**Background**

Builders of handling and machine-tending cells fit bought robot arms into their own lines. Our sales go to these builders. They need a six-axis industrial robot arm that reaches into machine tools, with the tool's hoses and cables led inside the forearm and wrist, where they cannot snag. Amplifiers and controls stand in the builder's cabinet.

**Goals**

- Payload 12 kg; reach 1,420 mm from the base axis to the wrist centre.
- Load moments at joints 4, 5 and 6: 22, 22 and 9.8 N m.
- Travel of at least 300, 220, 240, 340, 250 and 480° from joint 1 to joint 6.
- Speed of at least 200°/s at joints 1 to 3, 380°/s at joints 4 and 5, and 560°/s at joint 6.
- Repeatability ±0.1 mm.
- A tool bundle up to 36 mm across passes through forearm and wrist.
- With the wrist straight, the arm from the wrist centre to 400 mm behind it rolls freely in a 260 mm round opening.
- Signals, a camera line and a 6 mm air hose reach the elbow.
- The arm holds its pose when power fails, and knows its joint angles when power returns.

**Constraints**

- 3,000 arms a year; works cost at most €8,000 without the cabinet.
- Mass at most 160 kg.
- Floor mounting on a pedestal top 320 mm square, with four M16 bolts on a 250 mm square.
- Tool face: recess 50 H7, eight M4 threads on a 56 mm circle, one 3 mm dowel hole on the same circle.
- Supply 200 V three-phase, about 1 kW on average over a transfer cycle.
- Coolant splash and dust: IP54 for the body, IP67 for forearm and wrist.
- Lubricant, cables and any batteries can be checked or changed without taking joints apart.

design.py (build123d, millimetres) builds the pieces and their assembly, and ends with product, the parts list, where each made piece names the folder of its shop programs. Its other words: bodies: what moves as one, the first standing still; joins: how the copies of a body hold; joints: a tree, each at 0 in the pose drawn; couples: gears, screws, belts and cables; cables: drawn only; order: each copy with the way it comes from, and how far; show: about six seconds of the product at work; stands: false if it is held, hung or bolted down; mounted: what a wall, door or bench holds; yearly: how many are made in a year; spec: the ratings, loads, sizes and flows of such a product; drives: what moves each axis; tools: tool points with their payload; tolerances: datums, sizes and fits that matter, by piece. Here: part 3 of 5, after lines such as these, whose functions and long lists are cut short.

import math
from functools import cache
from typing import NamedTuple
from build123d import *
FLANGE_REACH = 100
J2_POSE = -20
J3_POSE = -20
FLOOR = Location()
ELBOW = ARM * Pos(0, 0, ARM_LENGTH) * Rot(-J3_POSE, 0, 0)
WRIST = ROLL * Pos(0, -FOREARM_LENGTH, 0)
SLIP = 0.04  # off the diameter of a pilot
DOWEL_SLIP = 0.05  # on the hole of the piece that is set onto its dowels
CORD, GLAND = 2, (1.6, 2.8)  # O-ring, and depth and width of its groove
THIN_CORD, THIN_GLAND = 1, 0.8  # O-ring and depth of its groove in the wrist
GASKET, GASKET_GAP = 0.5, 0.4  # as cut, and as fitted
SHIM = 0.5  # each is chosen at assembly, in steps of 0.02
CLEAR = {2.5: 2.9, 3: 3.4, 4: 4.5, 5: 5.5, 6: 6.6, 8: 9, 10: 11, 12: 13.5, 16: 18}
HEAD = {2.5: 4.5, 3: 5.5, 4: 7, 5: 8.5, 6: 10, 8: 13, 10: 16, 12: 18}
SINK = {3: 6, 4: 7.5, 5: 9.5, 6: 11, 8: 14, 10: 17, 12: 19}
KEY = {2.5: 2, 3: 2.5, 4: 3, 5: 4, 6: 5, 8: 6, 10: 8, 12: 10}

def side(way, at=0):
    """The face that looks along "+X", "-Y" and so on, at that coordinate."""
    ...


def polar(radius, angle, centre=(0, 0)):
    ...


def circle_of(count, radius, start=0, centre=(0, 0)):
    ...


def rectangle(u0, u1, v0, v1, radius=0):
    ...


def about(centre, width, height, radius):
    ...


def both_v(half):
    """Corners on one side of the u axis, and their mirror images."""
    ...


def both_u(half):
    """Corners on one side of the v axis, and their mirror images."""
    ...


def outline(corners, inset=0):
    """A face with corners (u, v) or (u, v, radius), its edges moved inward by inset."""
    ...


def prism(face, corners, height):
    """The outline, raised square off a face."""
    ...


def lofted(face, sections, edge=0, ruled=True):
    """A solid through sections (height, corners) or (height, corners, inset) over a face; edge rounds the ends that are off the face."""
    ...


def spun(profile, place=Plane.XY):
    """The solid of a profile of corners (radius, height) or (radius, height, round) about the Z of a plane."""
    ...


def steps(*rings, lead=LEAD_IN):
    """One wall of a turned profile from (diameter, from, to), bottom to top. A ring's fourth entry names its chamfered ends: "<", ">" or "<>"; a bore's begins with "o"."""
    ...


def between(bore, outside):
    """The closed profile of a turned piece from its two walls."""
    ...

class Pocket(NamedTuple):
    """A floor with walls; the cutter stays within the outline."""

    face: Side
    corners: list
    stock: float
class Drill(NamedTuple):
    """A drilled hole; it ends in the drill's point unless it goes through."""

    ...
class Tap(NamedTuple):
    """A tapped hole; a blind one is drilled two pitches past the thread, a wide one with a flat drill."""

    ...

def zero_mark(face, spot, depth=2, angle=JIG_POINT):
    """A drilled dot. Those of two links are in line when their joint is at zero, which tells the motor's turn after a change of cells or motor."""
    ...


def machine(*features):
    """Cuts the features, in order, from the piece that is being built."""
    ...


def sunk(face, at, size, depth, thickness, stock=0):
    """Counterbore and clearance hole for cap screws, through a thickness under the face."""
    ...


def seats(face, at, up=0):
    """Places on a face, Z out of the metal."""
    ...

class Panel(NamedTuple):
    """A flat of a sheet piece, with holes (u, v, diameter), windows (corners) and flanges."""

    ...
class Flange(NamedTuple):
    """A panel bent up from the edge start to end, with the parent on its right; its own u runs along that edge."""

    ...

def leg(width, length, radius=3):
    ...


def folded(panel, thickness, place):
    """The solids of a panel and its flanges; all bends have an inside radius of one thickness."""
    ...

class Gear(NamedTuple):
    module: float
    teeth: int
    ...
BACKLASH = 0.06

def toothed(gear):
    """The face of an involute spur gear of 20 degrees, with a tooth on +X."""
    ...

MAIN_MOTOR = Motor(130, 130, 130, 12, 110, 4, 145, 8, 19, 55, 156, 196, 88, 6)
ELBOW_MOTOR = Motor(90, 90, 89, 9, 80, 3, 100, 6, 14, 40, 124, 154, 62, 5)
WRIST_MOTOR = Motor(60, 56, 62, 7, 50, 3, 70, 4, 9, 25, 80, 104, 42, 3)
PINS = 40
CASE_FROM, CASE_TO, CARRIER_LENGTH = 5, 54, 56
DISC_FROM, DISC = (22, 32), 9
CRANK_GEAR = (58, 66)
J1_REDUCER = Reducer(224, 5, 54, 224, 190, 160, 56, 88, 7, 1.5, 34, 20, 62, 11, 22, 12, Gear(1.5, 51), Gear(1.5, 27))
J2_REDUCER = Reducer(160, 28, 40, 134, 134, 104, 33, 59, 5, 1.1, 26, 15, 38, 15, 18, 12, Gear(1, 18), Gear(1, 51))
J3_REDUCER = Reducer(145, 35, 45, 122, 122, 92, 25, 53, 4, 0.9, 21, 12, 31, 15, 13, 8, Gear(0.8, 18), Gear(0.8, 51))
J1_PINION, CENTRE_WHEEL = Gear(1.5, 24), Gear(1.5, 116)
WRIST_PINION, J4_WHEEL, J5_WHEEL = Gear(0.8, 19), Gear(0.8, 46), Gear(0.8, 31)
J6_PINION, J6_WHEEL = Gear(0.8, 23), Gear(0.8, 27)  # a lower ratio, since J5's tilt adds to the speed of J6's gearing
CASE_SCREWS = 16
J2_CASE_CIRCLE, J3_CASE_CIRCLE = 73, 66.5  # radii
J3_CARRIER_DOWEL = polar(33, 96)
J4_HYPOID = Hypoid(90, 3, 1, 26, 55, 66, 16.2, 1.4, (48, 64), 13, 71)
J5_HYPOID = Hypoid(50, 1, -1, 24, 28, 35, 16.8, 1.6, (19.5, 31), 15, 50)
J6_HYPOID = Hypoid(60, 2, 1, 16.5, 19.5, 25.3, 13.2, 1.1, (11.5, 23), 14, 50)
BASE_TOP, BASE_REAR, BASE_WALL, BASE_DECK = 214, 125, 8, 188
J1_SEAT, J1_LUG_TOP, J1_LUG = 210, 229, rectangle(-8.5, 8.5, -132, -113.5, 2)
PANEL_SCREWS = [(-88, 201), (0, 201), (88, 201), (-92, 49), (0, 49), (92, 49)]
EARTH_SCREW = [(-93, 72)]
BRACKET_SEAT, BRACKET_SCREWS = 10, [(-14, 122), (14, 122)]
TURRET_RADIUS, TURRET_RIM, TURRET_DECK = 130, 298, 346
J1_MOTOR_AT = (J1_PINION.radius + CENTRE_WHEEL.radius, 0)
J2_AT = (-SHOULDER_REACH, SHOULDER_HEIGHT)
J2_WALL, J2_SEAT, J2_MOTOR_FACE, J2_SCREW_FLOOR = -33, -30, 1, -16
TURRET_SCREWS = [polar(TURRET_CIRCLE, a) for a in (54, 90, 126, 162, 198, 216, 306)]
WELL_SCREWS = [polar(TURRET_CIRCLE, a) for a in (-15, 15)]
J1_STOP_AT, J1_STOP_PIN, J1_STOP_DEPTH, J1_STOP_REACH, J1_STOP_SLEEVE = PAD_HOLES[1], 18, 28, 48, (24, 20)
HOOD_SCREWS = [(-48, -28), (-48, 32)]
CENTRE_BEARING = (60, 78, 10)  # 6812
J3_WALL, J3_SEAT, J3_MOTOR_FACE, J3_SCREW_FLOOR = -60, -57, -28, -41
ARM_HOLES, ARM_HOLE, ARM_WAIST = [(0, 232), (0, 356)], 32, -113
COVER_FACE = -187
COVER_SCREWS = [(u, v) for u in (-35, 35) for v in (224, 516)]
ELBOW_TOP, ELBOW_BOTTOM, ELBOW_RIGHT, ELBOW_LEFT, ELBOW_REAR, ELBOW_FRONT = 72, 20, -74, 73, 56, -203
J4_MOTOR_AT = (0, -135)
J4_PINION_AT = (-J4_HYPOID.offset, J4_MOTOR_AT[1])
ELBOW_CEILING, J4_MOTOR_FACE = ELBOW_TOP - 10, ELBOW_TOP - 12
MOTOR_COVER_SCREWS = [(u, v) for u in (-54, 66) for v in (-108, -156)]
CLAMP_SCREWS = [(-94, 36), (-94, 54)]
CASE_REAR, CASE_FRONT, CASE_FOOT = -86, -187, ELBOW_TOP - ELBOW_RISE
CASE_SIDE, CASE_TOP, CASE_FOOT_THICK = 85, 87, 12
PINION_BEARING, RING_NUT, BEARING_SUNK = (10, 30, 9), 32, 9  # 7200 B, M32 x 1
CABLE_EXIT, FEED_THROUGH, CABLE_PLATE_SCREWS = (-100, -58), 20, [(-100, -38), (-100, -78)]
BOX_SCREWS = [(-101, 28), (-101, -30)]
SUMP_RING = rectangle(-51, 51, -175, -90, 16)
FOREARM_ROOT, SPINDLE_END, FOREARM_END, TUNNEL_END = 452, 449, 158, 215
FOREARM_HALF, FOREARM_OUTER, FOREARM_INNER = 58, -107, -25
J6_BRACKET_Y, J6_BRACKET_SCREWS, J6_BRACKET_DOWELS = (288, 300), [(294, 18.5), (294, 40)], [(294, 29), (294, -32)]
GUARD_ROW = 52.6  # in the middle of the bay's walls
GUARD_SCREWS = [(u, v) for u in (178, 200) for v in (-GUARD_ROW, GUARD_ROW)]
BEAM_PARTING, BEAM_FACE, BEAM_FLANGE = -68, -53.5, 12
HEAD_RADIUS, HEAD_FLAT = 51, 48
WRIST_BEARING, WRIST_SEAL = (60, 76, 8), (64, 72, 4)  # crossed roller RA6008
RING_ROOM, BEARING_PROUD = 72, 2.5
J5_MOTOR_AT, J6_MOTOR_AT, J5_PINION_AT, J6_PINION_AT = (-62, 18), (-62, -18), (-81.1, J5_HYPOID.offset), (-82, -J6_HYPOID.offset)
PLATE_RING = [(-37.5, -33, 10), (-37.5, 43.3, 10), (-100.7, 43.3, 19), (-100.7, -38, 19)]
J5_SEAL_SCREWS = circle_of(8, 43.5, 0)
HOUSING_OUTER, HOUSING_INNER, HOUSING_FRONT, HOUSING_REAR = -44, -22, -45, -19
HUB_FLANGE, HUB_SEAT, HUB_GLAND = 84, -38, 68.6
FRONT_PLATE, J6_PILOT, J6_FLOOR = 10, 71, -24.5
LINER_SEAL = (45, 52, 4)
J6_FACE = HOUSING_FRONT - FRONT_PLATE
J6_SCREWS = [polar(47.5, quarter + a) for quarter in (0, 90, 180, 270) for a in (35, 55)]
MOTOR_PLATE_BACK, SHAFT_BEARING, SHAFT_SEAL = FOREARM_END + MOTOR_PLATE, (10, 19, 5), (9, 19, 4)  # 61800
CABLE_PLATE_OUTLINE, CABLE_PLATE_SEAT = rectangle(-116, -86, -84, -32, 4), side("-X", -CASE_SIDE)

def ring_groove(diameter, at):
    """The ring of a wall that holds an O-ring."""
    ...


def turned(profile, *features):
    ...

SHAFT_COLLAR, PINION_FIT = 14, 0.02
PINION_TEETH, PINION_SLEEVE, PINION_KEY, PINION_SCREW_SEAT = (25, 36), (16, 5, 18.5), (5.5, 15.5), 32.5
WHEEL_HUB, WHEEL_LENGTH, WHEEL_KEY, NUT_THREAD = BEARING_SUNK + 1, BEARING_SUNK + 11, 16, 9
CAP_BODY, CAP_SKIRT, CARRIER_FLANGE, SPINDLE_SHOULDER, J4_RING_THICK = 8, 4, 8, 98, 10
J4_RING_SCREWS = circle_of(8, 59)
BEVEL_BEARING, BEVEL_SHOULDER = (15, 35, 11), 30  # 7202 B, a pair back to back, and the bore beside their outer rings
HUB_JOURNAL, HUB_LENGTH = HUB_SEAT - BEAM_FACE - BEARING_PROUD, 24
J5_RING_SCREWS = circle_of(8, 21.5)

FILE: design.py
def seal_ring(outside, thickness, gland):
    """It clamps the outer ring of a crossed roller bearing through a shim, chosen 0.02 proud, and holds the lip seal and a thin O-ring."""
    recess = BEARING_PROUD + SHIM
    bore = steps((gland, 0, THIN_GLAND), (WRIST_BEARING[1] + 0.2, THIN_GLAND, recess, "o<"), (WRIST_SEAL[1], recess, thickness, "o>"), lead=0.3)
    return between(bore, steps((outside, 0, thickness, ">")))


J5_SEAL_RING_THICK, J6_SEAL_RING_THICK = HOUSING_OUTER - 1 - BEAM_FACE, 7
J5_GLAND, J6_GLAND = 80.1, 78.6
J5_SEAL_RING = seal_ring(2 * HEAD_FLAT, J5_SEAL_RING_THICK, J5_GLAND)
J5_SEAL_RING_HOLES = sunk(side("+Z", J5_SEAL_RING_THICK), J5_SEAL_SCREWS, 3, 3.5, J5_SEAL_RING_THICK)


def make_j5_seal_ring():
    return turned(J5_SEAL_RING, *J5_SEAL_RING_HOLES)


# J6: Z points forward, from the wrist's centre.
J6_BARREL, J6_FLANGE, J6_FLATS, J6_BARREL_END = 88, 103, (44, 48.5), 78
J6_SEAL_SCREWS, J6_RING_AT = circle_of(12, 41.3, 15), 42
J6_BEARING_AT = J6_BARREL_END + BEARING_PROUD - WRIST_BEARING[2]
J6_SEAL_RING = seal_ring(J6_BARREL, J6_SEAL_RING_THICK, J6_GLAND)
J6_SEAL_RING_HOLES = [Drill(side("+Z", J6_SEAL_RING_THICK), J6_SEAL_SCREWS, CLEAR[2.5], J6_SEAL_RING_THICK)]
J6_HOUSING = between(
    steps((65, J6_RING_AT - 3, 62, "o<"), (RING_ROOM, 62, J6_BEARING_AT - SHIM), (WRIST_BEARING[1], J6_BEARING_AT - SHIM, J6_BARREL_END, "o>"), lead=0.3),
    steps(
        (J6_PILOT - SLIP, J6_RING_AT - 3, J6_RING_AT - GLAND[1] / 2, "<"),
        ring_groove(J6_PILOT, J6_RING_AT),
        (J6_PILOT - SLIP, J6_RING_AT + GLAND[1] / 2, -J6_FACE),
        (J6_FLANGE, -J6_FACE, 6 - J6_FACE, ">"),
        (J6_BARREL, 6 - J6_FACE, J6_BARREL_END),
    ),
)
J6_HOUSING_AHEAD = [
    *(
        Pocket(side("+Z", -J6_FACE - 1), corners, 8)
        for way in (-1, 1)
        for corners in (rectangle(way * (J6_FLATS[0] + 0.2), way * 62, -40, 40, 6), rectangle(-32, 32, way * J6_FLATS[1], way * 66, 6))
    ),
    Drill(side("+Z", 6 - J6_FACE), J6_SCREWS, CLEAR[3], 6),
    Tap(side("+Z", J6_BARREL_END), J6_SEAL_SCREWS, 2.5, 6.5),
]
J6_MARK = zero_mark(side("-Y", -J6_BARREL / 2), (0, J6_BARREL_END - 8))  # the flange's own mark is its dowel hole


def make_j6_seal_ring():
    return turned(J6_SEAL_RING, *J6_SEAL_RING_HOLES)


def make_j6_housing():
    return turned(J6_HOUSING, *J6_HOUSING_AHEAD, J6_MARK)


WRIST_BORE, FLANGE_REAR, LINER_END = 42, J6_BEARING_AT - 2, FLANGE_REACH - 7
TOOL_HOLES, BEVEL_SCREWS = circle_of(8, 28, 22.5), circle_of(12, 25.8)
TOOL_FLANGE = between(
    steps(
        (LINER_SEAL[0], FLANGE_REAR, LINER_END, "o<"),
        (WRIST_BORE, LINER_END, FLANGE_REACH - 5, "o>"),
        (50, FLANGE_REACH - 5, FLANGE_REACH, "o>"),
    ),
    steps(
        (WRIST_BEARING[0], FLANGE_REAR, J6_BEARING_AT + WRIST_BEARING[2], "<"),
        (WRIST_SEAL[0], J6_BEARING_AT + WRIST_BEARING[2], 85.5, "<"),
        (74, 85.5, 93, ">"),
        (64, 93, FLANGE_REACH, ">"),
    ),
)
TOOL_FLANGE_AHEAD = [Tap(side("+Z", FLANGE_REACH), TOOL_HOLES, 4, 7), Drill(side("+Z", FLANGE_REACH), [(0, -28)], 3, 5, False, True)]
TOOL_FLANGE_BEHIND = [Tap(side("-Z", FLANGE_REAR), BEVEL_SCREWS, 3, 8)]


def make_tool_flange():
    return turned(TOOL_FLANGE, *TOOL_FLANGE_AHEAD, *TOOL_FLANGE_BEHIND)


# The liner is pressed oil-tight into the flange and turns with it; its rear end runs in a lip seal in the wrist housing.
LINER = LINER_SEAL[0] + SLIP
WRIST_LINER = between(steps((WRIST_BORE, -HOUSING_REAR, LINER_END, "o<"), lead=0.4), steps((LINER, -HOUSING_REAR, LINER_END, "<>")))


def make_wrist_liner():
    return turned(WRIST_LINER)


# ================================================================ sheet pieces
class Sheet(NamedTuple):
    plane: Plane
    thickness: float
    panel: Panel
    taps: list = []


def bent(sheet):
    with BuildPart() as part:
        add(folded(sheet.panel, sheet.thickness, sheet.plane.location))
        machine(*sheet.taps)
    return part.part


def drilled(spots, size):
    return [(*spot, CLEAR[size]) for spot in spots]


PANEL_THICK = 4
PANEL_FACE = side("+Y", BASE_REAR + PANEL_THICK)
CONNECTOR_AT, BATTERY_AT, USER_SOCKET_AT, CAMERA_SOCKET_AT, AIR_INLET_AT = (-60, 130), (48, 94), (2, 160), (60, 164), (-14, 88)
CONNECTOR_FLANGE, CONNECTOR_WINDOW, CONNECTOR_HOLES = (43, 113), (35, 86), [(u, v) for u in (-16, 16) for v in (-51.5, 51.5)]  # EN 175301-801, size 16B
CONNECTOR_SCREWS = [(CONNECTOR_AT[0] + u, CONNECTOR_AT[1] + v) for u, v in CONNECTOR_HOLES]
BATTERY_SCREWS = [(BATTERY_AT[0] + u, BATTERY_AT[1]) for u in (-34, 34)]


CONNECTOR_PANEL = Sheet(
    PANEL_FACE.plane, PANEL_THICK,
    Panel(both_u([(103, 41, 5), (97, 209, 5)]), drilled(PANEL_SCREWS + EARTH_SCREW, 5), [about(CONNECTOR_AT, *CONNECTOR_WINDOW, 3), about(BATTERY_AT, 57.5, 57.5, 3)]),
    [
        Tap(PANEL_FACE, CONNECTOR_SCREWS + BATTERY_SCREWS, 4, PANEL_THICK, True),
        *(Tap(PANEL_FACE, [spot], size, PANEL_THICK, True, 1) for spot, size in ((USER_SOCKET_AT, 24), (CAMERA_SOCKET_AT, 16), (AIR_INLET_AT, 12))),
    ],
)
TIE_HOLE = 5
BRACKET_THICK, BRACKET_SHELF, BRACKET_TIE = 3, 100, (-16, 0)  # the shelf carries the harness; x of the tie's holes
SHELF = Panel(leg(48, 26, 5), [(24 - x, 12, TIE_HOLE) for x in BRACKET_TIE])
BRACKET_RISE = BRACKET_SHELF - BRACKET_SEAT - 3 * BRACKET_THICK
HARNESS_BRACKET = Sheet(
    Plane.XY.offset(BRACKET_SEAT - BRACKET_THICK), BRACKET_THICK,
    Panel(
        [(-24, 54), (24, 54), (24, 129, 4), (-24, 129, 4)],
        drilled(BRACKET_SCREWS, 5),
        flanges=[Flange((24, 54), (-24, 54), 90, Panel(rectangle(0, 48, 0, BRACKET_RISE), flanges=[Flange((0, BRACKET_RISE), (48, BRACKET_RISE), -90, SHELF)]))],
    ),
)
HOOD_THICK, HOOD_SIDE, HOOD_WIDTH, HOOD_TOP, HOOD_FRONT, HOOD_REAR = 4, -34, 62, 490, -10, 82
HOOD_FOOT, HOOD_RELIEF, HOOD_TIE = TURRET_DECK + 2 * HOOD_THICK, 1.5 * HOOD_THICK, [(34, 396), (24, 414)]


def hood():
    """A side with its foot, and a roof, a rear and a front bent toward the J1 motor."""
    low, front, rear, wall = HOOD_TOP - HOOD_RELIEF, HOOD_FRONT + HOOD_RELIEF, HOOD_REAR - HOOD_RELIEF, HOOD_TOP + HOOD_THICK - 0.4
    corners = [
        (-40, HOOD_FOOT), (44, HOOD_FOOT), (44, 420, 10), (HOOD_REAR, 446), (HOOD_REAR, low), (rear, low), (rear, HOOD_TOP), (front, HOOD_TOP),
        (front, low), (HOOD_FRONT, low), (HOOD_FRONT, 430), (-40, 400, 10),
    ]
    over = HOOD_RELIEF + 2 * HOOD_THICK
    return Panel(corners, [(*spot, TIE_HOLE) for spot in HOOD_TIE], flanges=[
        Flange((44, HOOD_FOOT), (-40, HOOD_FOOT), -90, Panel(leg(84, 18), [(44 - y, HOOD_SIDE - HOOD_THICK - x, CLEAR[6]) for x, y in HOOD_SCREWS])),
        Flange((front, HOOD_TOP), (rear, HOOD_TOP), 90, Panel(rectangle(-over, rear - front + over, 0, HOOD_WIDTH))),
        Flange((HOOD_REAR, low), (HOOD_REAR, 446), 90, Panel(rectangle(low - wall, low - 446, 0, HOOD_WIDTH))),
        Flange((HOOD_FRONT, 436), (HOOD_FRONT, low), 90, Panel(rectangle(0, wall - 436, 0, HOOD_WIDTH))),
    ])


HARNESS_HOOD = Sheet(Plane.YZ.offset(HOOD_SIDE), HOOD_THICK, hood())
COVER_THICK, COVER_HALF, COVER_FROM, COVER_TO, COVER_TIE = 3, 47, 208, 532, 10
COVER_ENDS = [(-15, 70), (24, 26)]  # bend, and how far along the end the tie lies
COVER_TIES = [[(COVER_HALF + u, along, TIE_HOLE) for u in (-COVER_TIE, COVER_TIE)] for _, along in COVER_ENDS]
HARNESS_COVER = Sheet(
    Plane((COVER_FACE, 0, 0), (0, 0, 1), (-1, 0, 0)), COVER_THICK,
    Panel(
        rectangle(COVER_FROM, COVER_TO, -COVER_HALF, COVER_HALF), drilled([(z, y) for y, z in COVER_SCREWS], 6),
        flanges=[
            Flange((COVER_FROM, -COVER_HALF), (COVER_FROM, COVER_HALF), COVER_ENDS[0][0], Panel(leg(2 * COVER_HALF, 84, 12), COVER_TIES[0])),
            Flange(
                (COVER_TO, COVER_HALF), (COVER_TO, -COVER_HALF), COVER_ENDS[1][0],
                Panel([(0, 0), (2 * COVER_HALF, 0), (2 * COVER_HALF - 14, 38, 8), (14, 38, 8)], COVER_TIES[1]),
            ),
        ],
    ),
)
TRAY_FLOOR, TRAY = -48, (-40, 52, -166, -78)


def tray_wall(start, end, holes=None):
    """A wall of the J4 motor cover; those with holes end in a tab."""
    width, height = math.dist(start, end), ELBOW_BOTTOM - TRAY_FLOOR - 8
    tab = [Flange((0, height), (width, height), -90, Panel(leg(width, 15), [(u, 8, CLEAR[4]) for u in holes]))] if holes else []
    return Flange(start, end, 90, Panel(rectangle(-3.5, width + 3.5, 0, height) if holes else rectangle(-6, width + 6, 0, height + 1), flanges=tab))


def tray():
    x0, x1, y0, y1 = TRAY
    ys = sorted({y for _, y in MOTOR_COVER_SCREWS})
    floor = [
        (x0, y0 + 2), (x0 + 2, y0 + 2), (x0 + 2, y0), (x1 - 2, y0), (x1 - 2, y0 + 2), (x1, y0 + 2), (x1, y1 - 2), (x1 - 2, y1 - 2), (x1 - 2, y1),
        (x0 + 2, y1), (x0 + 2, y1 - 2), (x0, y1 - 2),
    ]
    walls = [
        tray_wall(floor[0], floor[11], [y - y0 - 2 for y in ys]),
        tray_wall(floor[6], floor[5], [y1 - 2 - y for y in ys]),
        tray_wall(floor[3], floor[2]),
        tray_wall(floor[9], floor[8]),
    ]
    return Panel(floor, flanges=walls)


J4_MOTOR_COVER = Sheet(Plane.XY.offset(TRAY_FLOOR), 2, tray())
BOX_THICK, BOX_REAR, BOX_TOP, BOX_BOTTOM, BOX_WIDTH = 4, -90, -46, -120, 44
BOX_BEND = BOX_REAR - 2 * BOX_THICK
BOX_FACE, BOX_USER_AT, BOX_CAMERA_AT = side("+Y", BOX_REAR), (CASE_SIDE + 30, -97), (CASE_SIDE + 27, -63)
CONNECTOR_BOX = Sheet(
    Plane.YZ.offset(CASE_SIDE), BOX_THICK,
    Panel(
        [
            (BOX_BEND, BOX_BOTTOM), (BOX_BEND, BOX_TOP + 5), (BOX_REAR, BOX_TOP + 8, 2), (BOX_REAR, 39, 4), (-112, 39, 4), (-112, -6, 6),
            (-150, -20, 6), (-150, BOX_BOTTOM, 4),
        ], drilled(BOX_SCREWS, 6),
        flanges=[Flange(
            (BOX_BEND, BOX_TOP), (BOX_BEND, BOX_BOTTOM), 90,
            Panel(
                rectangle(0, BOX_TOP - BOX_BOTTOM, 0, BOX_WIDTH),
                flanges=[Flange((0, BOX_WIDTH), (BOX_TOP - BOX_BOTTOM, BOX_WIDTH), 90, Panel(leg(BOX_TOP - BOX_BOTTOM, 42, 4)))],
            ),
        )],
    ),
    [Tap(BOX_FACE, [spot], size, BOX_THICK, True, 1) for spot, size in ((BOX_USER_AT, 24), (BOX_CAMERA_AT, 16))],
)
CLAMP_THICK, CLAMP_TOP, CLAMP_TIE_AT, CLAMP_TIE = 2, 78, (-93, -102), 12  # the whole harness is tied down on its shelf
CLAMP_EDGES = CLAMP_TIE_AT[1] + 18, CLAMP_TIE_AT[1] - 18
HARNESS_CLAMP = Sheet(
    Plane((ELBOW_RIGHT, 0, 0), (0, 0, 1), (-1, 0, 0)), CLAMP_THICK,
    Panel(
        [(26, -106, 4), (58, -106, 6), (68, CLAMP_EDGES[1], 6), (CLAMP_TOP, CLAMP_EDGES[1]), (CLAMP_TOP, CLAMP_EDGES[0]), (26, CLAMP_EDGES[0], 4)],
        drilled([(z, y) for y, z in CLAMP_SCREWS], 5),
        flanges=[Flange(
            *((CLAMP_TOP, y) for y in CLAMP_EDGES), 90,
            Panel(leg(36, 24, 4), [(18 + u, ELBOW_RIGHT - 2 * CLAMP_THICK - CLAMP_TIE_AT[0], TIE_HOLE) for u in (-CLAMP_TIE, CLAMP_TIE)]),
        )],
    ),
)
GUARD_THICK, GUARD_HALF, GUARD_TOP = 1.5, 45, 28
GUARD_ENDS, GUARD_FOOT = (100, 213), (171, 207)  # from J5's axis; the tilting wrist comes to 97


def guard_side(way):
    """A side of the conduit guard, with a foot on the forearm; in front it reaches down toward the wrist beam."""
    start, end = GUARD_ENDS[::way]
    along = lambda y: way * (y - start)
    height, edge = GUARD_TOP - FOREARM_INNER - 4 * GUARD_THICK, way * (GUARD_HALF - 2 * GUARD_THICK)
    low, high = sorted(along(y) for y in GUARD_FOOT)
    front, rear = (along(y) for y in GUARD_ENDS)
    corners = [(front, 0), (rear, 0), (rear, height), (along(140), height), (front, height + 26, 4)]
    holes = [(along(y) - low, GUARD_ROW - GUARD_HALF - GUARD_THICK, CLEAR[3]) for y in sorted({y for y, _ in GUARD_SCREWS})]
    foot = Flange((low, height), (high, height), -90, Panel(leg(high - low, 10), holes))
    return Flange((start, edge), (end, edge), 90, Panel(corners[::way], flanges=[foot]))


CONDUIT_GUARD = Sheet(
    Plane((GUARD_TOP, 0, 0), (0, 1, 0), (-1, 0, 0)), GUARD_THICK,
    Panel(rectangle(*GUARD_ENDS, 2 * GUARD_THICK - GUARD_HALF, GUARD_HALF - 2 * GUARD_THICK), flanges=[guard_side(1), guard_side(-1)]),
)
CABLE_PLATE_THICK = 4
CABLE_PLATE_FACE = CABLE_PLATE_SEAT.up(GASKET_GAP + CABLE_PLATE_THICK)
CABLE_PLATE = Sheet(
    CABLE_PLATE_FACE.plane, CABLE_PLATE_THICK,
    Panel(CABLE_PLATE_OUTLINE, drilled(CABLE_PLATE_SCREWS, 4)),
    [Tap(CABLE_PLATE_FACE, [CABLE_EXIT], FEED_THROUGH, CABLE_PLATE_THICK, True, 1)],
)


def make_connector_panel():
    return bent(CONNECTOR_PANEL)


def make_harness_bracket():
    return bent(HARNESS_BRACKET)


def make_harness_hood():
    return bent(HARNESS_HOOD)


def make_harness_cover():
    return bent(HARNESS_COVER)


def make_j4_motor_cover():
    return bent(J4_MOTOR_COVER)


def make_connector_box():
    return bent(CONNECTOR_BOX)


def make_harness_clamp():
    return bent(HARNESS_CLAMP)


def make_cable_plate():
    return bent(CABLE_PLATE)


def make_conduit_guard():
    return bent(CONDUIT_GUARD)


# ================================================================ bought parts
TOP, UNDER = side("+Z"), side("-Z")


def tube(bore, outside, low, high, place=Plane.XY):
    return spun(rectangle(bore / 2, outside / 2, low, high), place)


def hexagon(across):
    return circle_of(6, across / math.sqrt(3))


def octagon(across, corner, radius=1.5):
    cut = corner / math.sqrt(2) - across / 2
    return both_v([(across / 2, cut, radius), (cut, across / 2, radius), (-cut, across / 2, radius), (-across / 2, cut, radius)])


def rods(spots, diameter, low, high):
    return [tube(0, diameter, low, high, TOP.at(*spot)) for spot in spots]


def gland(diameter):
    """The groove of an O-ring of that bore in a face at Z = 0, metal above."""
    return tube(diameter - 0.8, diameter - 0.8 + 2 * GLAND[1], -1, GLAND[0])


@cache
def make_screw(size, length):
    """ISO 4762."""
    with BuildPart() as part:
        add(spun(between([(0, -length), (0, size)], steps((size, -length, 0, "<"), (HEAD[size], 0, size, ">"), lead=0.1 * size))))
        add(prism(side("+Z", 0.45 * size), hexagon(KEY[size]), size), mode=Mode.SUBTRACT)
    return part.part


@cache
def make_button_screw(length):
    """ISO 7380, M4."""
    with BuildPart() as part:
        add(spun([(0, -length), (1.55, -length), (2, 0.5 - length), (2, 0), (3.8, 0), (3.8, 0.35), (3.1, 1.5, 2), (1.6, 2.2), (0, 2.2)]))
        add(prism(side("+Z", 0.9), hexagon(2.5), 2), mode=Mode.SUBTRACT)
    return part.part


@cache
def make_set_screw(size, length):
    """ISO 4026."""
    with BuildPart() as part:
        add(spun(between([(0, -length), (0, 0)], steps((size, -length, 0, "<"), lead=0.6))))
        add(prism(UNDER, hexagon(size / 2), 0.4 * length), mode=Mode.SUBTRACT)
    return part.part


@cache
def make_dowel(diameter, length):
    """ISO 2338."""
    return turned(between([(0, 0), (0, length)], steps((diameter, 0, length, "<>"), lead=0.1 * diameter)))


@cache
def make_plug(size):
    """DIN 906; the taper of its thread is not drawn."""
    return make_set_screw(size, 8)


@cache
def make_nut():
    """ISO 4032, M8."""
    with BuildPart() as part:
        add(prism(TOP, hexagon(13), 6.8))
        add(spun([(4, 0), (6.5, 0), (7.6, 0.8), (7.6, 6), (6.5, 6.8), (4, 6.8)]), mode=Mode.INTERSECT)
    return part.part


@cache
def make_washer(bore, outside, thickness):
    return turned(rectangle(bore / 2, outside / 2, 0, thickness))


@cache
def make_key(width, length):
    """DIN 6885 A; it lies along Z from 0, and its height is along X."""
    with BuildPart() as part:
        add(prism(side("+X"), rectangle(-width / 2, width / 2, 0, length, width / 2 - 0.01), width))
    return part.part


def key_at(shaft, width, start):
    """A key sits three fifths deep in its shaft."""
    return Pos(shaft / 2 - 0.6 * width, 0, start)


@cache
def make_o_ring(bore, cord=CORD):
    with BuildPart() as part:
        Torus((bore + cord) / 2, cord / 2)
    return part.part


def thin_ring(gland):
    """The bore of the thin O-ring that lies against the wall of that gland."""
    return round(gland - 2 * THIN_CORD - 0.1, 1)


def laid_ring(face, corners):
    """An O-ring as it lies in a channel."""
    path = (face.up(-GLAND[0] / 2).plane * outline(corners)).outer_wire()
    with BuildPart() as part:
        add(Solid.sweep(Face(Wire.make_circle(CORD / 2, Plane(path @ 0, z_dir=path % 0))), path))
    return part.part


def make_sump_o_ring():
    return laid_ring(side("-Z", CASE_FOOT), SUMP_RING)


def make_plate_o_ring():
    return laid_ring(side("+Y", FOREARM_END), PLATE_RING)


@cache
def make_lip_seal(shaft, outside, width):
    """The lip faces +Z."""
    a, b = shaft / 2, outside / 2
    return turned([
        (a + 0.5, 0), (b, 0), (b, width), (b - 1, width), (b - 1, 1.2), (a + 1.9, 1.2), (a + 1.9, width - 0.6), (a + 0.7, width - 0.6),
        (a, width - 1.4), (a + 0.5, width - 2.2),
    ])


@cache
def make_bearing_ring(size, outer, rollers=False):
    """One ring of a bearing; the row of balls or crossed rollers is drawn round with the inner one."""
    bore, outside, width = size
    wall, middle = (outside - bore) / 2, (outside + bore) / 4
    half, land = min(0.3 * wall, 0.36 * width) + 0.05 * outer, 0.07 * wall if rollers else 0.18 * wall
    row = spun(circle_of(4, half, 0, (middle, width / 2))) if rollers else Solid.make_torus(middle, half, Plane.XY.offset(width / 2))
    with BuildPart() as part:
        walls = (
            steps((2 * (middle + land), 0, width)), steps((outside, 0, width, "<>"), lead=0.3),
        ) if outer else (steps((bore, 0, width, "o<>"), lead=0.3), steps((2 * (middle - land), 0, width)))
        add(spun(between(*walls)))
        add(row, mode=Mode.SUBTRACT if outer else Mode.ADD)
    return part.part


# ---------------------------------------------------------------- servo motors
def motor_zones(motor):
    """Where the front wall ends, the winding, the brake and the rear wall lie."""
    return [-round(share * motor.frame_length) for share in (0.13, 0.17, 0.63, 0.7, 0.88, 0.91)]


def motor_journal(motor):
    return motor.shaft + 3


def motor_room(motor):
    return round(0.88 * motor.body)


def plug_spots(motor):
    """Where the power lead and the encoder lead leave, and their way."""
    if motor.small:
        return [((x, -motor.cap / 2 - 5, 12 - motor.length), (0, -1, 0)) for x in (-7, 7)]
    return [
        ((-0.22 * motor.body, -reach * motor.body, low), (-1, 0, 0))
        for reach, low in ((0.65, -0.62 * motor.frame_length), (0.56, -0.3 * motor.frame_length - 0.7 * motor.length))
    ]


def plug_barrel(spot, diameter):
    """An elbow plug's body, from the middle of the motor to where its lead leaves."""
    length = diameter / 2 - spot[0]
    return spun(
        [(0, 0), (diameter / 2, 0, 0.2 * diameter), (diameter / 2, 0.7 * length), (0.36 * diameter, 0.75 * length), (0.36 * diameter, length), (0, length)],
        side("-X", diameter / 2).at(*spot[1:]),
    )


@cache
def make_motor_frame(motor):
    front, *_, rear = motor_zones(motor)
    size = motor.body
    with BuildPart() as part:
        add(prism(UNDER, octagon(motor.flange, motor.circle + HEAD[motor.screw] + 2), motor.plate))
        add(prism(UNDER, octagon(size, motor.corner), motor.frame_length))
        add(spun(between([(0, 0), (0, motor.pilot_length)], steps((motor.pilot - SLIP, 0, motor.pilot_length, ">")))))
        if not motor.small:
            spot = plug_spots(motor)[0][0]
            add(prism(side("-Y", -size / 2), about((0, spot[2]), 0.3 * size, 0.36 * size, 3), 0.05 * size))  # power plug
            add([tube(0, 0.2 * size, 0, -spot[1] - size / 2, side("-Y", -size / 2).at(0, spot[2])), plug_barrel(spot, 0.19 * size)])
        for seam in (front - 4, round(-0.44 * motor.frame_length)):
            add(prism(side("+Z", seam), octagon(size + 2, motor.corner + 2), 1) - prism(side("+Z", seam), octagon(size - 1.2, motor.corner - 1.2), 1), mode=Mode.SUBTRACT)
        add([tube(0, motor_room(motor), rear, front), tube(0, motor_journal(motor) + 0.06, -motor.length, 10)], mode=Mode.SUBTRACT)
        add([*rods(motor.holes(), CLEAR[motor.screw], -motor.plate, 0), Rot(180, 0, 0) * gland(motor.pilot + 1)], mode=Mode.SUBTRACT)
    return part.part


@cache
def make_motor_stator(motor):
    _, front, rear, *_ = motor_zones(motor)
    bore, outside, head = round(0.52 * motor.body) / 2, motor_room(motor) / 2, 0.07 * motor.frame_length
    return turned([
        (bore, rear + head), (bore + 2, rear + head), (bore + 2, rear, 2), (outside - 4, rear, 2), (outside - 4, rear + head), (outside, rear + head),
        (outside, front - head), (outside - 4, front - head), (outside - 4, front, 2), (bore + 2, front, 2), (bore + 2, front - head),
        (bore, front - head),
    ])


@cache
def make_motor_brake(motor):
    *_, front, rear, _ = motor_zones(motor)
    with BuildPart() as part:
        add(tube(motor_journal(motor) + 3, motor_room(motor), rear, front))
        add(tube(0, 0.7 * motor.body, front - 6.3, front - 2.7), mode=Mode.SUBTRACT)
    return part.part


def shaft_thread(motor):
    """Size and depth of the thread in the shaft's end."""
    return {19: (6, 16), 14: (5, 16), 9: (3, 9)}[motor.shaft]


@cache
def make_motor_rotor(motor):
    """Shaft, magnets, brake disc and code disc."""
    _, front, rear, brake, *_ = motor_zones(motor)
    journal, head, tail = motor_journal(motor), 0.07 * motor.frame_length, -motor.frame_length
    collar, (size, depth) = SHAFT_COLLAR if motor is MAIN_MOTOR else motor.pilot_length + 1, shaft_thread(motor)
    start, end = PINION_KEY if motor.small else (collar + 6, motor.shaft_length - 8)
    outside = steps(
        (0.5 * motor.cap, tail - 5, tail - 4),
        (journal, tail - 4, brake - 6),
        (0.66 * motor.body, brake - 6, brake - 3),
        (journal, brake - 3, rear + head),
        (round(0.52 * motor.body) - 1, rear + head, front - head),
        (journal, front - head, collar),
        (motor.shaft - PINION_FIT, collar, motor.shaft_length, ">"),
    )
    with BuildPart() as part:
        add(spun(between([(0, tail - 5), (0, motor.shaft_length)], outside)))
        add(key_at(motor.shaft, motor.key, start) * make_key(motor.key, end - start))
        add(tube(0, size, motor.shaft_length - depth, motor.shaft_length), mode=Mode.SUBTRACT)
    return part.part


@cache
def make_encoder_board(motor):
    """The round board of the absolute encoder, on three posts over the code disc."""
    tail = -motor.frame_length
    with BuildPart() as part:
        add(tube(0, 0.76 * motor.cap, tail - 8.6, tail - 7))
        add(rods(circle_of(3, 0.32 * motor.cap, 90), 3, tail - 7, tail))
        add([prism(side("-Z", tail - 8.6), about(spot, 0.16 * motor.cap, 0.16 * motor.cap, 0), 1.6) for spot in circle_of(3, 0.18 * motor.cap, 30)])
    return part.part


@cache
def make_encoder_cap(motor):
    back, height = side("-Z", -motor.frame_length), motor.length - motor.frame_length
    dome = octagon(motor.cap, 1.04 * motor.cap, 0.12 * motor.cap)
    with BuildPart() as part:
        add(lofted(back, [(0, dome), (height, dome, 0.05 * motor.cap)], 2))
        if not motor.small:
            add(lofted(
                back,
                [
                    (0, octagon(motor.body, motor.corner, 4)),
                    (0.18 * height, octagon(motor.body, motor.corner, 4)),
                    (0.34 * height, octagon(0.88 * motor.body, 0.88 * motor.corner, 4)),
                ],
            ))
            add(rods(circle_of(4, 0.58 * motor.cap, 45), 0.1 * motor.cap, -motor.frame_length - 0.5 * height, -motor.frame_length - 2))
        add(tube(0, 0.82 * motor.cap, 3 - motor.length, 1 - motor.frame_length), mode=Mode.SUBTRACT)
    return part.part


@cache
def make_encoder_plug(motor):
    """An elbow plug on the cap's side; the wrist motors have two round plugs, and those of J5 and J6 are fitted once their leads are through the spindle."""
    with BuildPart() as part:
        if motor.small:
            add(prism(side("-Y", -0.44 * motor.cap), about((0, 12 - motor.length), 26, 12, 1.5), 0.06 * motor.cap))
            add([tube(0, 10, motor.cap / 2, -y, side("-Y").at(x, z)) for (x, y, z), _ in plug_spots(motor)])
        else:
            spot = plug_spots(motor)[1][0]
            add([tube(0, 0.13 * motor.body, 0.44 * motor.cap, -spot[1], side("-Y").at(0, spot[2])), plug_barrel(spot, 0.14 * motor.body)])
        add(make_encoder_cap(motor), mode=Mode.SUBTRACT)
    return part.part


# ---------------------------------------------------------------- cycloidal reducers
MAIN_ROWS = (10, 42)
MAIN_ROW = 11


def reducer_holes(reducer):
    if reducer is J1_REDUCER:
        return TURRET_SCREWS + WELL_SCREWS
    return circle_of(CASE_SCREWS, J2_CASE_CIRCLE if reducer is J2_REDUCER else J3_CASE_CIRCLE)


def case_ring_at(reducer):
    """Height of the O-ring on the case's pilot."""
    return (reducer.flange_to + CASE_TO) / 2


@cache
def make_reducer_case(reducer):
    """The ring with its 40 pins and the output seal's lip."""
    track, race = 2 * reducer.pin_circle + 0.4, 2 * reducer.pin_circle + 4
    inside = [(reducer.carrier + 0.1, CASE_FROM, MAIN_ROWS[0] - 1), (race, MAIN_ROWS[0] - 1, MAIN_ROWS[0] + MAIN_ROW), (track, MAIN_ROWS[0] + MAIN_ROW, MAIN_ROWS[1])]
    if reducer is J1_REDUCER:
        end, outside = CASE_TO + 4, [
            (reducer.flange, CASE_FROM, 26, "<"),
            (reducer.flange - 3, 26, 30),
            (reducer.flange, 30, CASE_TO),
            (reducer.pilot - SLIP, CASE_TO, CASE_TO + 4, ">"),
        ]
    else:
        groove = ring_groove(reducer.pilot, case_ring_at(reducer))
        end, outside = CASE_TO, [
            (reducer.body, CASE_FROM, reducer.flange_from, "<"),
            (reducer.flange, reducer.flange_from, reducer.flange_to, "<"),
            (reducer.pilot - SLIP, reducer.flange_to, groove[1]), groove,
            (reducer.pilot - SLIP, groove[2], CASE_TO, ">"),
        ]
    with BuildPart() as part:
        add(spun(between(steps(*inside, (race, MAIN_ROWS[1], end)), steps(*outside))))
        add(rods(circle_of(PINS, reducer.pin_circle), reducer.pin, MAIN_ROWS[0] + MAIN_ROW + 0.5, MAIN_ROWS[1] - 0.5))
        if reducer is J1_REDUCER:
            add([*rods(reducer_holes(reducer), 8, CASE_TO - 20, CASE_TO), Pos(0, 0, CASE_TO) * Rot(180, 0, 0) * gland(reducer.pilot + 2)], mode=Mode.SUBTRACT)
        else:
            add(rods(reducer_holes(reducer), CLEAR[6], reducer.flange_from, reducer.flange_to), mode=Mode.SUBTRACT)
    return part.part


def post(reducer, k, grow=0):
    """The face of one of the three posts that join the carrier's plates."""
    middle, half = reducer.post_circle * math.cos(math.radians(reducer.post_spread)), reducer.post_circle * math.sin(math.radians(reducer.post_spread))
    radius = reducer.post / 2 + grow
    return Rot(0, 0, 60 + 120 * k) * outline(about((middle, 0), 2 * radius, 2 * (half + radius), radius))


def carrier_ring(reducer):
    """Bore of the O-ring in the carrier's seat."""
    return reducer.carrier - 11


@cache
def make_reducer_carrier(reducer):
    inner, outer = DISC_FROM[0] - 0.3, DISC_FROM[1] + DISC + 0.3
    with BuildPart() as part:
        add([
            spun(between(steps((reducer.bore, 0, inner)), steps((reducer.carrier - SLIP, 0, inner, "<")))),
            tube(reducer.bore, reducer.carrier - SLIP, outer, CARRIER_LENGTH),
        ])
        add([Solid.extrude(Pos(0, 0, inner) * post(reducer, k), (0, 0, outer - inner)) for k in range(3)])
        add([*rods(circle_of(3, reducer.crank_circle), reducer.journal + 0.06, 7.9, CARRIER_LENGTH), gland(carrier_ring(reducer))], mode=Mode.SUBTRACT)
        if reducer is J1_REDUCER:
            add([*rods(reducer.posts(), CLEAR[12], 0, CARRIER_LENGTH), *rods(reducer.posts(), SINK[12], CARRIER_LENGTH - 13, CARRIER_LENGTH)], mode=Mode.SUBTRACT)
            add(
                [tube(0, CENTRE_BEARING[1], CARRIER_LENGTH - CENTRE_BEARING[2], CARRIER_LENGTH), tube(0, 72, CARRIER_LENGTH - CENTRE_BEARING[2] - 1, CARRIER_LENGTH)],
                mode=Mode.SUBTRACT,
            )
        else:
            add([*rods(reducer.posts(), reducer.screw, 0, 20), *rods([J3_CARRIER_DOWEL] * (reducer is J3_REDUCER), 8 + DOWEL_SLIP, 0, 10)], mode=Mode.SUBTRACT)
    return part.part


@cache
def make_reducer_bearing(reducer):
    """One of the two angular-contact main bearings."""
    bore, outside = (reducer.carrier - SLIP) / 2, reducer.pin_circle + 1.97
    third = (outside - bore) / 3
    return turned([
        (bore, 0), (bore + third, 0), (bore + third, 2, 0), (outside - third, 2), (outside - third, 0), (outside, 0), (outside, MAIN_ROW - 0.05),
        (outside - third, MAIN_ROW - 0.05), (outside - third, MAIN_ROW - 2), (bore + third, MAIN_ROW - 2), (bore + third, MAIN_ROW - 0.05),
        (bore, MAIN_ROW - 0.05),
    ])


@cache
def make_reducer_crank(reducer):
    """Two eccentrics, opposed, with their needle rings, and the spur gear."""
    with BuildPart() as part:
        add(tube(0, reducer.journal, 8, CRANK_GEAR[0]))
        add([tube(0, reducer.eccentric, low, low + DISC, TOP.at(way * reducer.throw)) for low, way in zip(DISC_FROM, (1, -1))])
        add(Solid.extrude(Pos(0, 0, CRANK_GEAR[0]) * toothed(reducer.planet), (0, 0, CRANK_GEAR[1] - CRANK_GEAR[0])))
    return part.part

@cache
def make_reducer_disc(reducer, way):
    """39 lobes; way says on which of the two eccentrics it rides."""

    def flank(turn):
        pin, orbit = Vector(polar(reducer.pin_circle, turn)), Vector(polar(way * reducer.throw, PINS * turn))
        return pin - orbit - (pin - orbit * PINS).normalized() * (reducer.pin / 2 + 0.15)

    count, first = 6 * (PINS - 1), 0 if way > 0 else 180 / (PINS - 1)
    points = [flank(first + 360 * k / count) for k in range(count + 1)]
    rim = Wire([Edge.make_spline(points[k : k + 7], [Vector(-p.Y, p.X) for p in (points[k], points[k + 6])]) for k in range(0, count, 6)])
    with BuildPart() as part:
        add(Solid.extrude(Face(rim), (0, 0, DISC)))
        add([Solid.extrude(post(reducer, k, reducer.throw + 0.4), (0, 0, DISC)) for k in range(3)], mode=Mode.SUBTRACT)
        add([*rods(circle_of(3, reducer.crank_circle), reducer.eccentric + 0.1, 0, DISC), tube(0, reducer.bore + 2 * reducer.throw, 0, DISC)], mode=Mode.SUBTRACT)
    return part.part


# ---------------------------------------------------------------- lapped gear sets
J5_RING_FACE, J6_RING_FACE = (HUB_SEAT - spot[0] - gears.lift for spot, gears in ((J5_PINION_AT, J5_HYPOID), (J6_PINION_AT, J6_HYPOID)))
J5_RING_WEB, J6_RING_WEB = 4, 3
FLANK, ROOT_CLEARANCE, THREAD_PLAY, TOE_RELIEF = math.tan(math.radians(25)), 0.2, 0.12, 0.16
BEVEL_MODULE, BEVEL_WIDTH, J5_BEVEL_TEETH, J6_BEVEL_TEETH = 1.25, 5.5, 50, 54
BEVEL_SCREW_SEAT = FLANGE_REAR - 33
BEVEL_SHANK_END = J6_RING_FACE - 0.5 - J6_RING_WEB
SPLINE = Gear(0.8, 17)  # DIN 5480 W 15 x 0.8 x 17


def spiral_gaps(gears, face):
    """The tooth gaps of a ring gear whose pinion runs along +X. They follow involutes, with straight flanks."""
    slant = math.cos(math.atan(gears.lead / math.pi / (gears.head - gears.depth)))
    base, mesh = gears.teeth * gears.pitch * slant / (2 * math.pi), math.hypot(gears.middle, gears.offset)
    involute = lambda radius: math.sqrt(radius**2 - base**2) / base - math.acos(base / radius)
    radii = gears.inner - 0.3, (gears.inner + gears.outer) / 2, gears.outer + 0.3

    def section(depth):
        half = (gears.pitch / 4 + (gears.depth / 2 - depth) * FLANK + THREAD_PLAY / 2) * slant
        aside = lambda radius, way: way * (half + TOE_RELIEF * (radius < gears.inner and way < 0)) / base
        angle = lambda radius, way: gears.hand * math.degrees(math.atan2(gears.offset, gears.middle) + involute(radius) - involute(mesh) + aside(radius, way))
        left, right = ([Vector(*polar(radius, angle(radius, way)), face - depth) for radius in radii[::way]] for way in (1, -1))
        return Wire([Edge.make_three_point_arc(*left), Edge.make_line(left[2], right[0]), Edge.make_three_point_arc(*right), Edge.make_line(right[2], left[0])])

    gap = Solid.make_loft([section(gears.depth + ROOT_CLEARANCE), section(-0.1)], True)
    return [Rot(0, 0, 360 * k / gears.teeth) * gap for k in range(gears.teeth)]


def spline(low, high, grow=0):
    """Its teeth are drawn with straight flanks."""
    tooth = [(SPLINE.radius - 0.25, -0.28), (SPLINE.radius + 0.6, -0.14), (SPLINE.radius + 0.6, 0.14), (SPLINE.radius - 0.25, 0.28)]
    return prism(side("+Z", low), [polar(radius + grow, 360 * (k + share) / SPLINE.teeth) for k in range(SPLINE.teeth) for radius, share in tooth], high - low)


def make_j4_ring_gear():
    gears = J4_HYPOID
    with BuildPart() as part:
        add(spun([(SPINDLE_SHOULDER / 2, 0), (gears.outer, 0), (gears.outer, J4_RING_THICK), (gears.inner, J4_RING_THICK), (gears.inner, 6), (SPINDLE_SHOULDER / 2, 6)]))
        add([*spiral_gaps(gears, J4_RING_THICK), *rods(J4_RING_SCREWS, 4, 0, 7)], mode=Mode.SUBTRACT)
    return part.part


def make_j5_ring_gear():
    gears, seat, web = J5_HYPOID, HUB_JOURNAL + WRIST_BEARING[2] + SHIM, HUB_LENGTH + J5_RING_WEB
    with BuildPart() as part:
        add(spun([
            (BEVEL_SHOULDER / 2, HUB_LENGTH), (WRIST_BEARING[0] / 2, HUB_LENGTH), (WRIST_BEARING[0] / 2, seat), (32.5, seat), (32.5, seat + 1), (gears.outer, seat + 1),
            (gears.outer, J5_RING_FACE), (gears.inner, J5_RING_FACE), (gears.inner, web), (BEVEL_SHOULDER / 2, web),
        ]))
        add([*spiral_gaps(gears, J5_RING_FACE), *rods(J5_RING_SCREWS, CLEAR[4], HUB_LENGTH, web)], mode=Mode.SUBTRACT)
    return part.part


def make_j6_ring_gear():
    gears, floor = J6_HYPOID, J6_RING_FACE - J6_RING_WEB
    with BuildPart() as part:
        add(spun([
            (0, HUB_LENGTH + SHIM), (9.5, HUB_LENGTH + SHIM), (9.5, HUB_LENGTH + 1), (11.5, HUB_LENGTH + 1), (11.5, 32.8), (gears.outer, 32.8),
            (gears.outer, J6_RING_FACE), (gears.inner, J6_RING_FACE), (gears.inner, floor), (0, floor),
        ]))
        add([*spiral_gaps(gears, J6_RING_FACE), spline(HUB_LENGTH, J6_RING_FACE, 0.02)], mode=Mode.SUBTRACT)
    return part.part


def make_hypoid_pinion(gears, span, facing):
    """Thread, shank for two bearings, keyed seat and thread for the nut. The ring gear lies toward the angle facing."""
    start, end, middle = (place - gears.seat - span for place in (*gears.thread, gears.middle))
    pitch_radius, lead = (gears.head - gears.depth) / 2, abs(gears.lead)
    flank = [(radius, gears.pitch / 4 + (radius - pitch_radius) * FLANK) for radius in (gears.lift - ROOT_CLEARANCE, gears.head / 2 + 0.2)]
    groove = Solid.sweep(Plane.XZ * outline(both_v(flank)), Wire([Helix(lead, lead, pitch_radius, lefthand=gears.hand < 0)]), is_frenet=True)
    turns = range(math.floor((start - middle - lead) / gears.pitch) - 1, math.ceil((end - middle) / gears.pitch) + 1)
    shank = steps(
        (gears.neck, end, -span - 4), (16, -span - 4, -span),
        (PINION_BEARING[0], -span, WHEEL_LENGTH - 0.5),
        (8, WHEEL_LENGTH - 0.5, WHEEL_LENGTH + NUT_THREAD, ">"),
    )
    with BuildPart() as part:
        add(spun(between([(0, start), (0, end)], steps((gears.head, start, end, "<")))))
        for k in turns:
            add(Pos(0, 0, middle + (k + 0.5) * gears.pitch) * Rot(0, 0, facing) * groove, mode=Mode.SUBTRACT, clean=False)
        add(spun([(0, end), *shank, (0, WHEEL_LENGTH + NUT_THREAD)]), clean=False)
        add(key_at(PINION_BEARING[0], 3, 2) * make_key(3, WHEEL_KEY), mode=Mode.SUBTRACT, clean=False)
    return part.part


def bevel(teeth, mate, bore, back, phase):
    """A bevel gear with its apex at the origin; back is the rest of its profile, from the heel to the bore."""
    angle, distance = math.atan2(teeth, mate), BEVEL_MODULE * math.hypot(teeth, mate) / 2
    along, outward, toe = Vector(math.sin(angle), 0, math.cos(angle)), Vector(math.cos(angle), 0, -math.sin(angle)), 1 - BEVEL_WIDTH / distance
    spot = lambda height, share=1: (along * distance + outward * height * BEVEL_MODULE) * share
    face = [spot(-2.4, toe), spot(1, toe), spot(1), spot(-2.4)]
    flank = [(h, BEVEL_MODULE * (math.pi / 4 + 0.364 * h + 0.05 * h * h) + BACKLASH) for h in (-1.25, 0, 1.2)]
    section = lambda share: Wire.make_polygon([spot(h, share) + Vector(0, way * half * share, 0) for way in (1, -1) for h, half in flank[::way]])
    gap = Solid.make_loft([section(toe - 0.02), section(1.02)], True)
    with BuildPart() as part:
        add(spun([(bore / 2, face[0].Z), *((p.X, p.Z) for p in face), *back(face[3].X, face[3].Z)]))
        add([Rot(0, 0, 360 * (k + phase) / teeth) * gap for k in range(teeth)], mode=Mode.SUBTRACT)
    return part.part


def make_j5_bevel_gear():
    shoulder, journal, end = -SHIM - HUB_SEAT, HUB_LENGTH - HUB_SEAT, BEVEL_SHANK_END - HUB_SEAT
    with BuildPart() as part:
        add(bevel(J5_BEVEL_TEETH, J6_BEVEL_TEETH, 0, lambda r, z: [(r, 37), (9.5, 37), (9.5, shoulder), (7.5, shoulder), (7.5, journal), (0, journal)], 0))
        add(spline(journal, end))
        add(tube(0, 6, end - 14, end), mode=Mode.SUBTRACT)
    return part.part


def make_j6_bevel_gear():
    bore = LINER_SEAL[0] + 0.4
    back = lambda r, z: [(r, J6_BEARING_AT - SHIM), (WRIST_BEARING[0] / 2, J6_BEARING_AT - SHIM), (WRIST_BEARING[0] / 2, FLANGE_REAR), (bore / 2, FLANGE_REAR)]
    with BuildPart() as part:
        add(bevel(J6_BEVEL_TEETH, J5_BEVEL_TEETH, bore, back, 0.5))
        add([*rods(BEVEL_SCREWS, CLEAR[3], 20, FLANGE_REAR), tube(0, 57.4, 20, BEVEL_SCREW_SEAT)], mode=Mode.SUBTRACT)
    return part.part


def make_coupling():
    """A single-disc coupling, with a clamp screw in each hub."""
    outside = steps((19, 0, 10, "<"), (16, 10, 15), (19, 15, 25, ">"))
    with BuildPart() as part:
        add(spun(between(steps((WRIST_MOTOR.shaft - PINION_FIT, 0, 11), (SHAFT_SEAL[0], 11, 25)), outside)))
        add([prism(side("+Z", z), rectangle(-0.4, 0.4, 0, 12), 10) for z in (0, 15)], mode=Mode.SUBTRACT)
        add([tube(0, 3, -5, 5, side("+X").at(7, z)) for z in (5, 20)])
    return part.part


# ---------------------------------------------------------------- fittings
def make_eyebolt():
    """DIN 580, M10."""
    with BuildPart() as part:
        add(spun([(0, -17), (4.4, -17), (5, -16.4), (5, 0), (12.5, 0), (12.5, 4), (7, 9), (0, 9)]))
        with Locations(Pos(0, 0, 23) * Rot(0, 90, 0)):
            Torus(17.5, 5)
    return part.part


@cache
def make_buffer_bush():
    """The steel core of a stop buffer, for a cap screw M10."""
    return turned([(CLEAR[10] / 2, 0), (12, 0), (12, 20), (SINK[10] / 2, 20), (SINK[10] / 2, 10), (CLEAR[10] / 2, 10)])


@cache
def make_buffer_rubber():
    return turned([(12, 0.5), (15, 0.5), (15, 20, 2), (12, 20)])


def make_stop_sleeve():
    return turned(rectangle(J1_STOP_PIN / 2 - 0.15, J1_STOP_SLEEVE[0] / 2, 0, J1_STOP_SLEEVE[1]))


@cache
def make_sight_glass():
    return turned([(0, -4), (8, -4), (8, 0), (10, 0), (10, 2.5, 0.8), (6.5, 2.5), (6.5, 1.8), (0, 1.8)])


@cache
def make_socket(thread, body, height):
    """A round, keyed panel socket; its leads leave from the end of the thread."""
    with BuildPart() as part:
        add(spun([
            (0, -9), (thread / 2, -9), (thread / 2, 0), (body / 2, 0), (body / 2, 3), (thread / 2, 3), (thread / 2, height),
            (thread / 2 - 1.5, height), (thread / 2 - 1.5, 4), (0, 4),
        ]))
        add(rods(circle_of(6, 0.22 * thread), 1.2, 4, height - 3))
        add(prism(side("+Z", 4), rectangle(-1, 1, thread / 2 - 2.6, thread / 2 - 1), height - 5))
    return part.part


@cache
def make_socket_cap():
    return turned([(12, 4), (16.5, 4), (16.5, 17, 2), (0, 17), (0, 14), (12, 14)])


WRIST_PLUG_OUTLET = (24, 0, 22)


def make_wrist_plug():
    """An elbow plug with its coupling nut; the leads leave toward +X."""
    with BuildPart() as part:
        add(spun([(FEED_THROUGH / 2, 4), (12, 4), (12, 14), (10, 15), (10, 31, 3), (0, 31), (0, 14), (FEED_THROUGH / 2, 14)]))
        add(tube(0, 15, 0, WRIST_PLUG_OUTLET[0], side("+X").at(*WRIST_PLUG_OUTLET[1:])))
    return part.part


@cache
def make_air_fitting():
    """A push-in fitting for 6 mm hose."""
    with BuildPart() as part:
        add(spun(between(steps((4, -9, 6), (6, 6, 20)), steps((12, -9, 0, "<"), (13, 0, 17), (11, 17, 20)))))
        add(prism(TOP, hexagon(16), 6) - tube(0, 4, 0, 6))
    return part.part


def make_main_connector():
    """A heavy-duty bulkhead connector, size 16B, with its pin insert and two latches."""
    with BuildPart() as part:
        add([prism(TOP, about((0, 0), *CONNECTOR_FLANGE, 4), 4), prism(TOP, about((0, 0), 38, 94, 5), 27), prism(UNDER, about((0, 0), 33, 84, 3), 24)])
        add(prism(side("+Z", 12), about((0, 0), 31, 84, 3), 20), mode=Mode.SUBTRACT)
        add(rods([(4.5 * (u - 2.5), 5.5 * (v - 5.5)) for u in range(6) for v in range(12)], 1.6, 12, 23))
        add([
            prism(side("+X", x), [(way * 24, 12, 2), (way * 45, 16, 3), (way * 47.5, 34, 3), (way * 40, 34, 2), (way * 24, 20, 2)], 2.5)
            for x in (-21.5, 19)
            for way in (-1, 1)
        ])
        add([tube(0, 6, -21.5, 21.5, side("+X").at(way * 44, 30)) for way in (-1, 1)])
        add(rods(CONNECTOR_HOLES, CLEAR[4], 0, 4), mode=Mode.SUBTRACT)
    return part.part


CELL, CELL_SPOTS = (26, 50), [(u, v) for u in (-13.6, 13.6) for v in (-13.6, 13.6)]  # IEC LR14


def make_battery_case():
    with BuildPart() as part:
        add([prism(TOP, about((0, 0), 78, 64, 5), 3), prism(UNDER, about((0, 0), 57, 57, 4), CELL[1])])
        add(prism(side("-Z", -CELL[1]), about((0, 16), 12, 8, 1), 3))  # the fuse, in the plus lead
        add([*rods(CELL_SPOTS, CELL[0] + 0.4, 3 - CELL[1], 3), *rods([(-34, 0), (34, 0)], CLEAR[4], 0, 3)], mode=Mode.SUBTRACT)
    return part.part


def make_battery_lid():
    with BuildPart() as part:
        add(lofted(TOP, [(0, about((0, 0), 78, 64, 5)), (4, about((0, 0), 78, 64, 5), 0.3)], 0.6))
        add(rods([(-34, 0), (34, 0)], CLEAR[4], 0, 4), mode=Mode.SUBTRACT)
    return part.part


@cache
def make_cell():
    return turned([(0, 0), (CELL[0] / 2, 0, 0.6), (CELL[0] / 2, CELL[1] - 1.5, 0.6), (3.5, CELL[1] - 1.5), (3.5, CELL[1]), (0, CELL[1])])


@cache
def make_blanking_plug():
    """It shuts a core hole of the lower arm."""
    radius = ARM_HOLE / 2 + 0.15
    return turned([(0, 0), (radius, 0), (radius, -3.2), (radius - 0.8, -4), (radius - 2.5, -4), (radius - 2.5, -1.5), (0, -1.5)])


@cache
def make_grommet(hole):
    return turned([(hole / 2 - 1.5, -6), (hole / 2 + 0.15, -6), (hole / 2 + 0.15, 0), (hole / 2 + 2.5, 0), (hole / 2 + 2.5, 3, 1), (hole / 2 - 1.5, 3)])


def make_earth_lug():
    """A ring lug for M5; its barrel points along -Y."""
    with BuildPart() as part:
        add([tube(0, 10, 0, 1), prism(TOP, rectangle(-2.2, 2.2, -12, 0), 1), tube(0, 5, 9, 19, side("-Y").at(0, 2.6))])
        add(tube(0, 5.3, 0, 1), mode=Mode.SUBTRACT)
    return part.part


# ================================================================ places
def turn(angle):
    return Rot(0, 0, angle)


def up(height):
    return Pos(0, 0, height)


def on(link, way, at, spot=(0, 0)):
    """A place in a link whose Z looks along way."""
    return link * side(way, at).at(*spot).location


def all_on(link, face, spots, height=0):
    return [link * place for place in seats(face, spots, height)]


def toward(start, end):
    return math.degrees(math.atan2(end[1] - start[1], end[0] - start[0]))


REDUCERS = {1: J1_REDUCER, 2: J2_REDUCER, 3: J3_REDUCER}
REDUCER_AT = {1: up(J1_SEAT), 2: on(FLOOR, "-X", J2_SEAT, J2_AT), 3: on(ELBOW, "-X", J3_SEAT)}
CASE_ANGLE = {1: 0, 2: -J2_POSE, 3: -J3_POSE}
CASE_AT = {n: REDUCER_AT[n] * turn(CASE_ANGLE[n]) for n in REDUCERS}
CRANKS_AT = {n: [REDUCER_AT[n] * Pos(*spot) * turn(PINS * CASE_ANGLE[n]) for spot in circle_of(3, REDUCERS[n].crank_circle)] for n in REDUCERS}
DISCS_AT = {n: [REDUCER_AT[n] * Pos(*polar(way * REDUCERS[n].throw, PINS * CASE_ANGLE[n]), low) for way, low in zip((1, -1), DISC_FROM)] for n in REDUCERS}

MOTORS = {1: MAIN_MOTOR, 2: MAIN_MOTOR, 3: ELBOW_MOTOR, 4: WRIST_MOTOR, 5: WRIST_MOTOR, 6: WRIST_MOTOR}
MOTOR_SEAT = {
    1: on(FLOOR, "-Z", TURRET_DECK, J1_MOTOR_AT),
    2: on(FLOOR, "-X", J2_MOTOR_FACE, J2_AT),
    3: on(ELBOW, "-X", J3_MOTOR_FACE),
    4: on(ELBOW, "+Z", J4_MOTOR_FACE, J4_MOTOR_AT),
    5: on(WRIST, "-Y", MOTOR_PLATE_BACK, J5_MOTOR_AT),
    6: on(WRIST, "-Y", J6_BRACKET_Y[1], J6_MOTOR_AT),
}
PLUG_ANGLE = {1: 0, 2: 180, 3: 90, 4: 180, 5: -90, 6: 180}
ROTOR_ANGLE = {
    1: 180 / J1_PINION.teeth,
    **{n: -PINS * CASE_ANGLE[n] * REDUCERS[n].planet.teeth / REDUCERS[n].sun.teeth for n in (2, 3)},
    4: toward(J4_MOTOR_AT, J4_PINION_AT),
    5: toward(J5_MOTOR_AT, J5_PINION_AT),
    6: toward(J6_MOTOR_AT, J6_PINION_AT),
}
MOTOR_AT = {n: MOTOR_SEAT[n] * turn(PLUG_ANGLE[n]) for n in MOTORS}
ROTOR_AT = {n: MOTOR_SEAT[n] * turn(ROTOR_ANGLE[n]) for n in MOTORS}
MOTOR_SCREWS_AT = {n: all_on(MOTOR_AT[n], side("-Z", -motor.plate), motor.holes()) for n, motor in MOTORS.items()}
MAIN_AXES, WRIST_AXES = (1, 2), (4, 5, 6)

WHEELS = {4: J4_WHEEL, 5: J5_WHEEL, 6: J6_WHEEL}
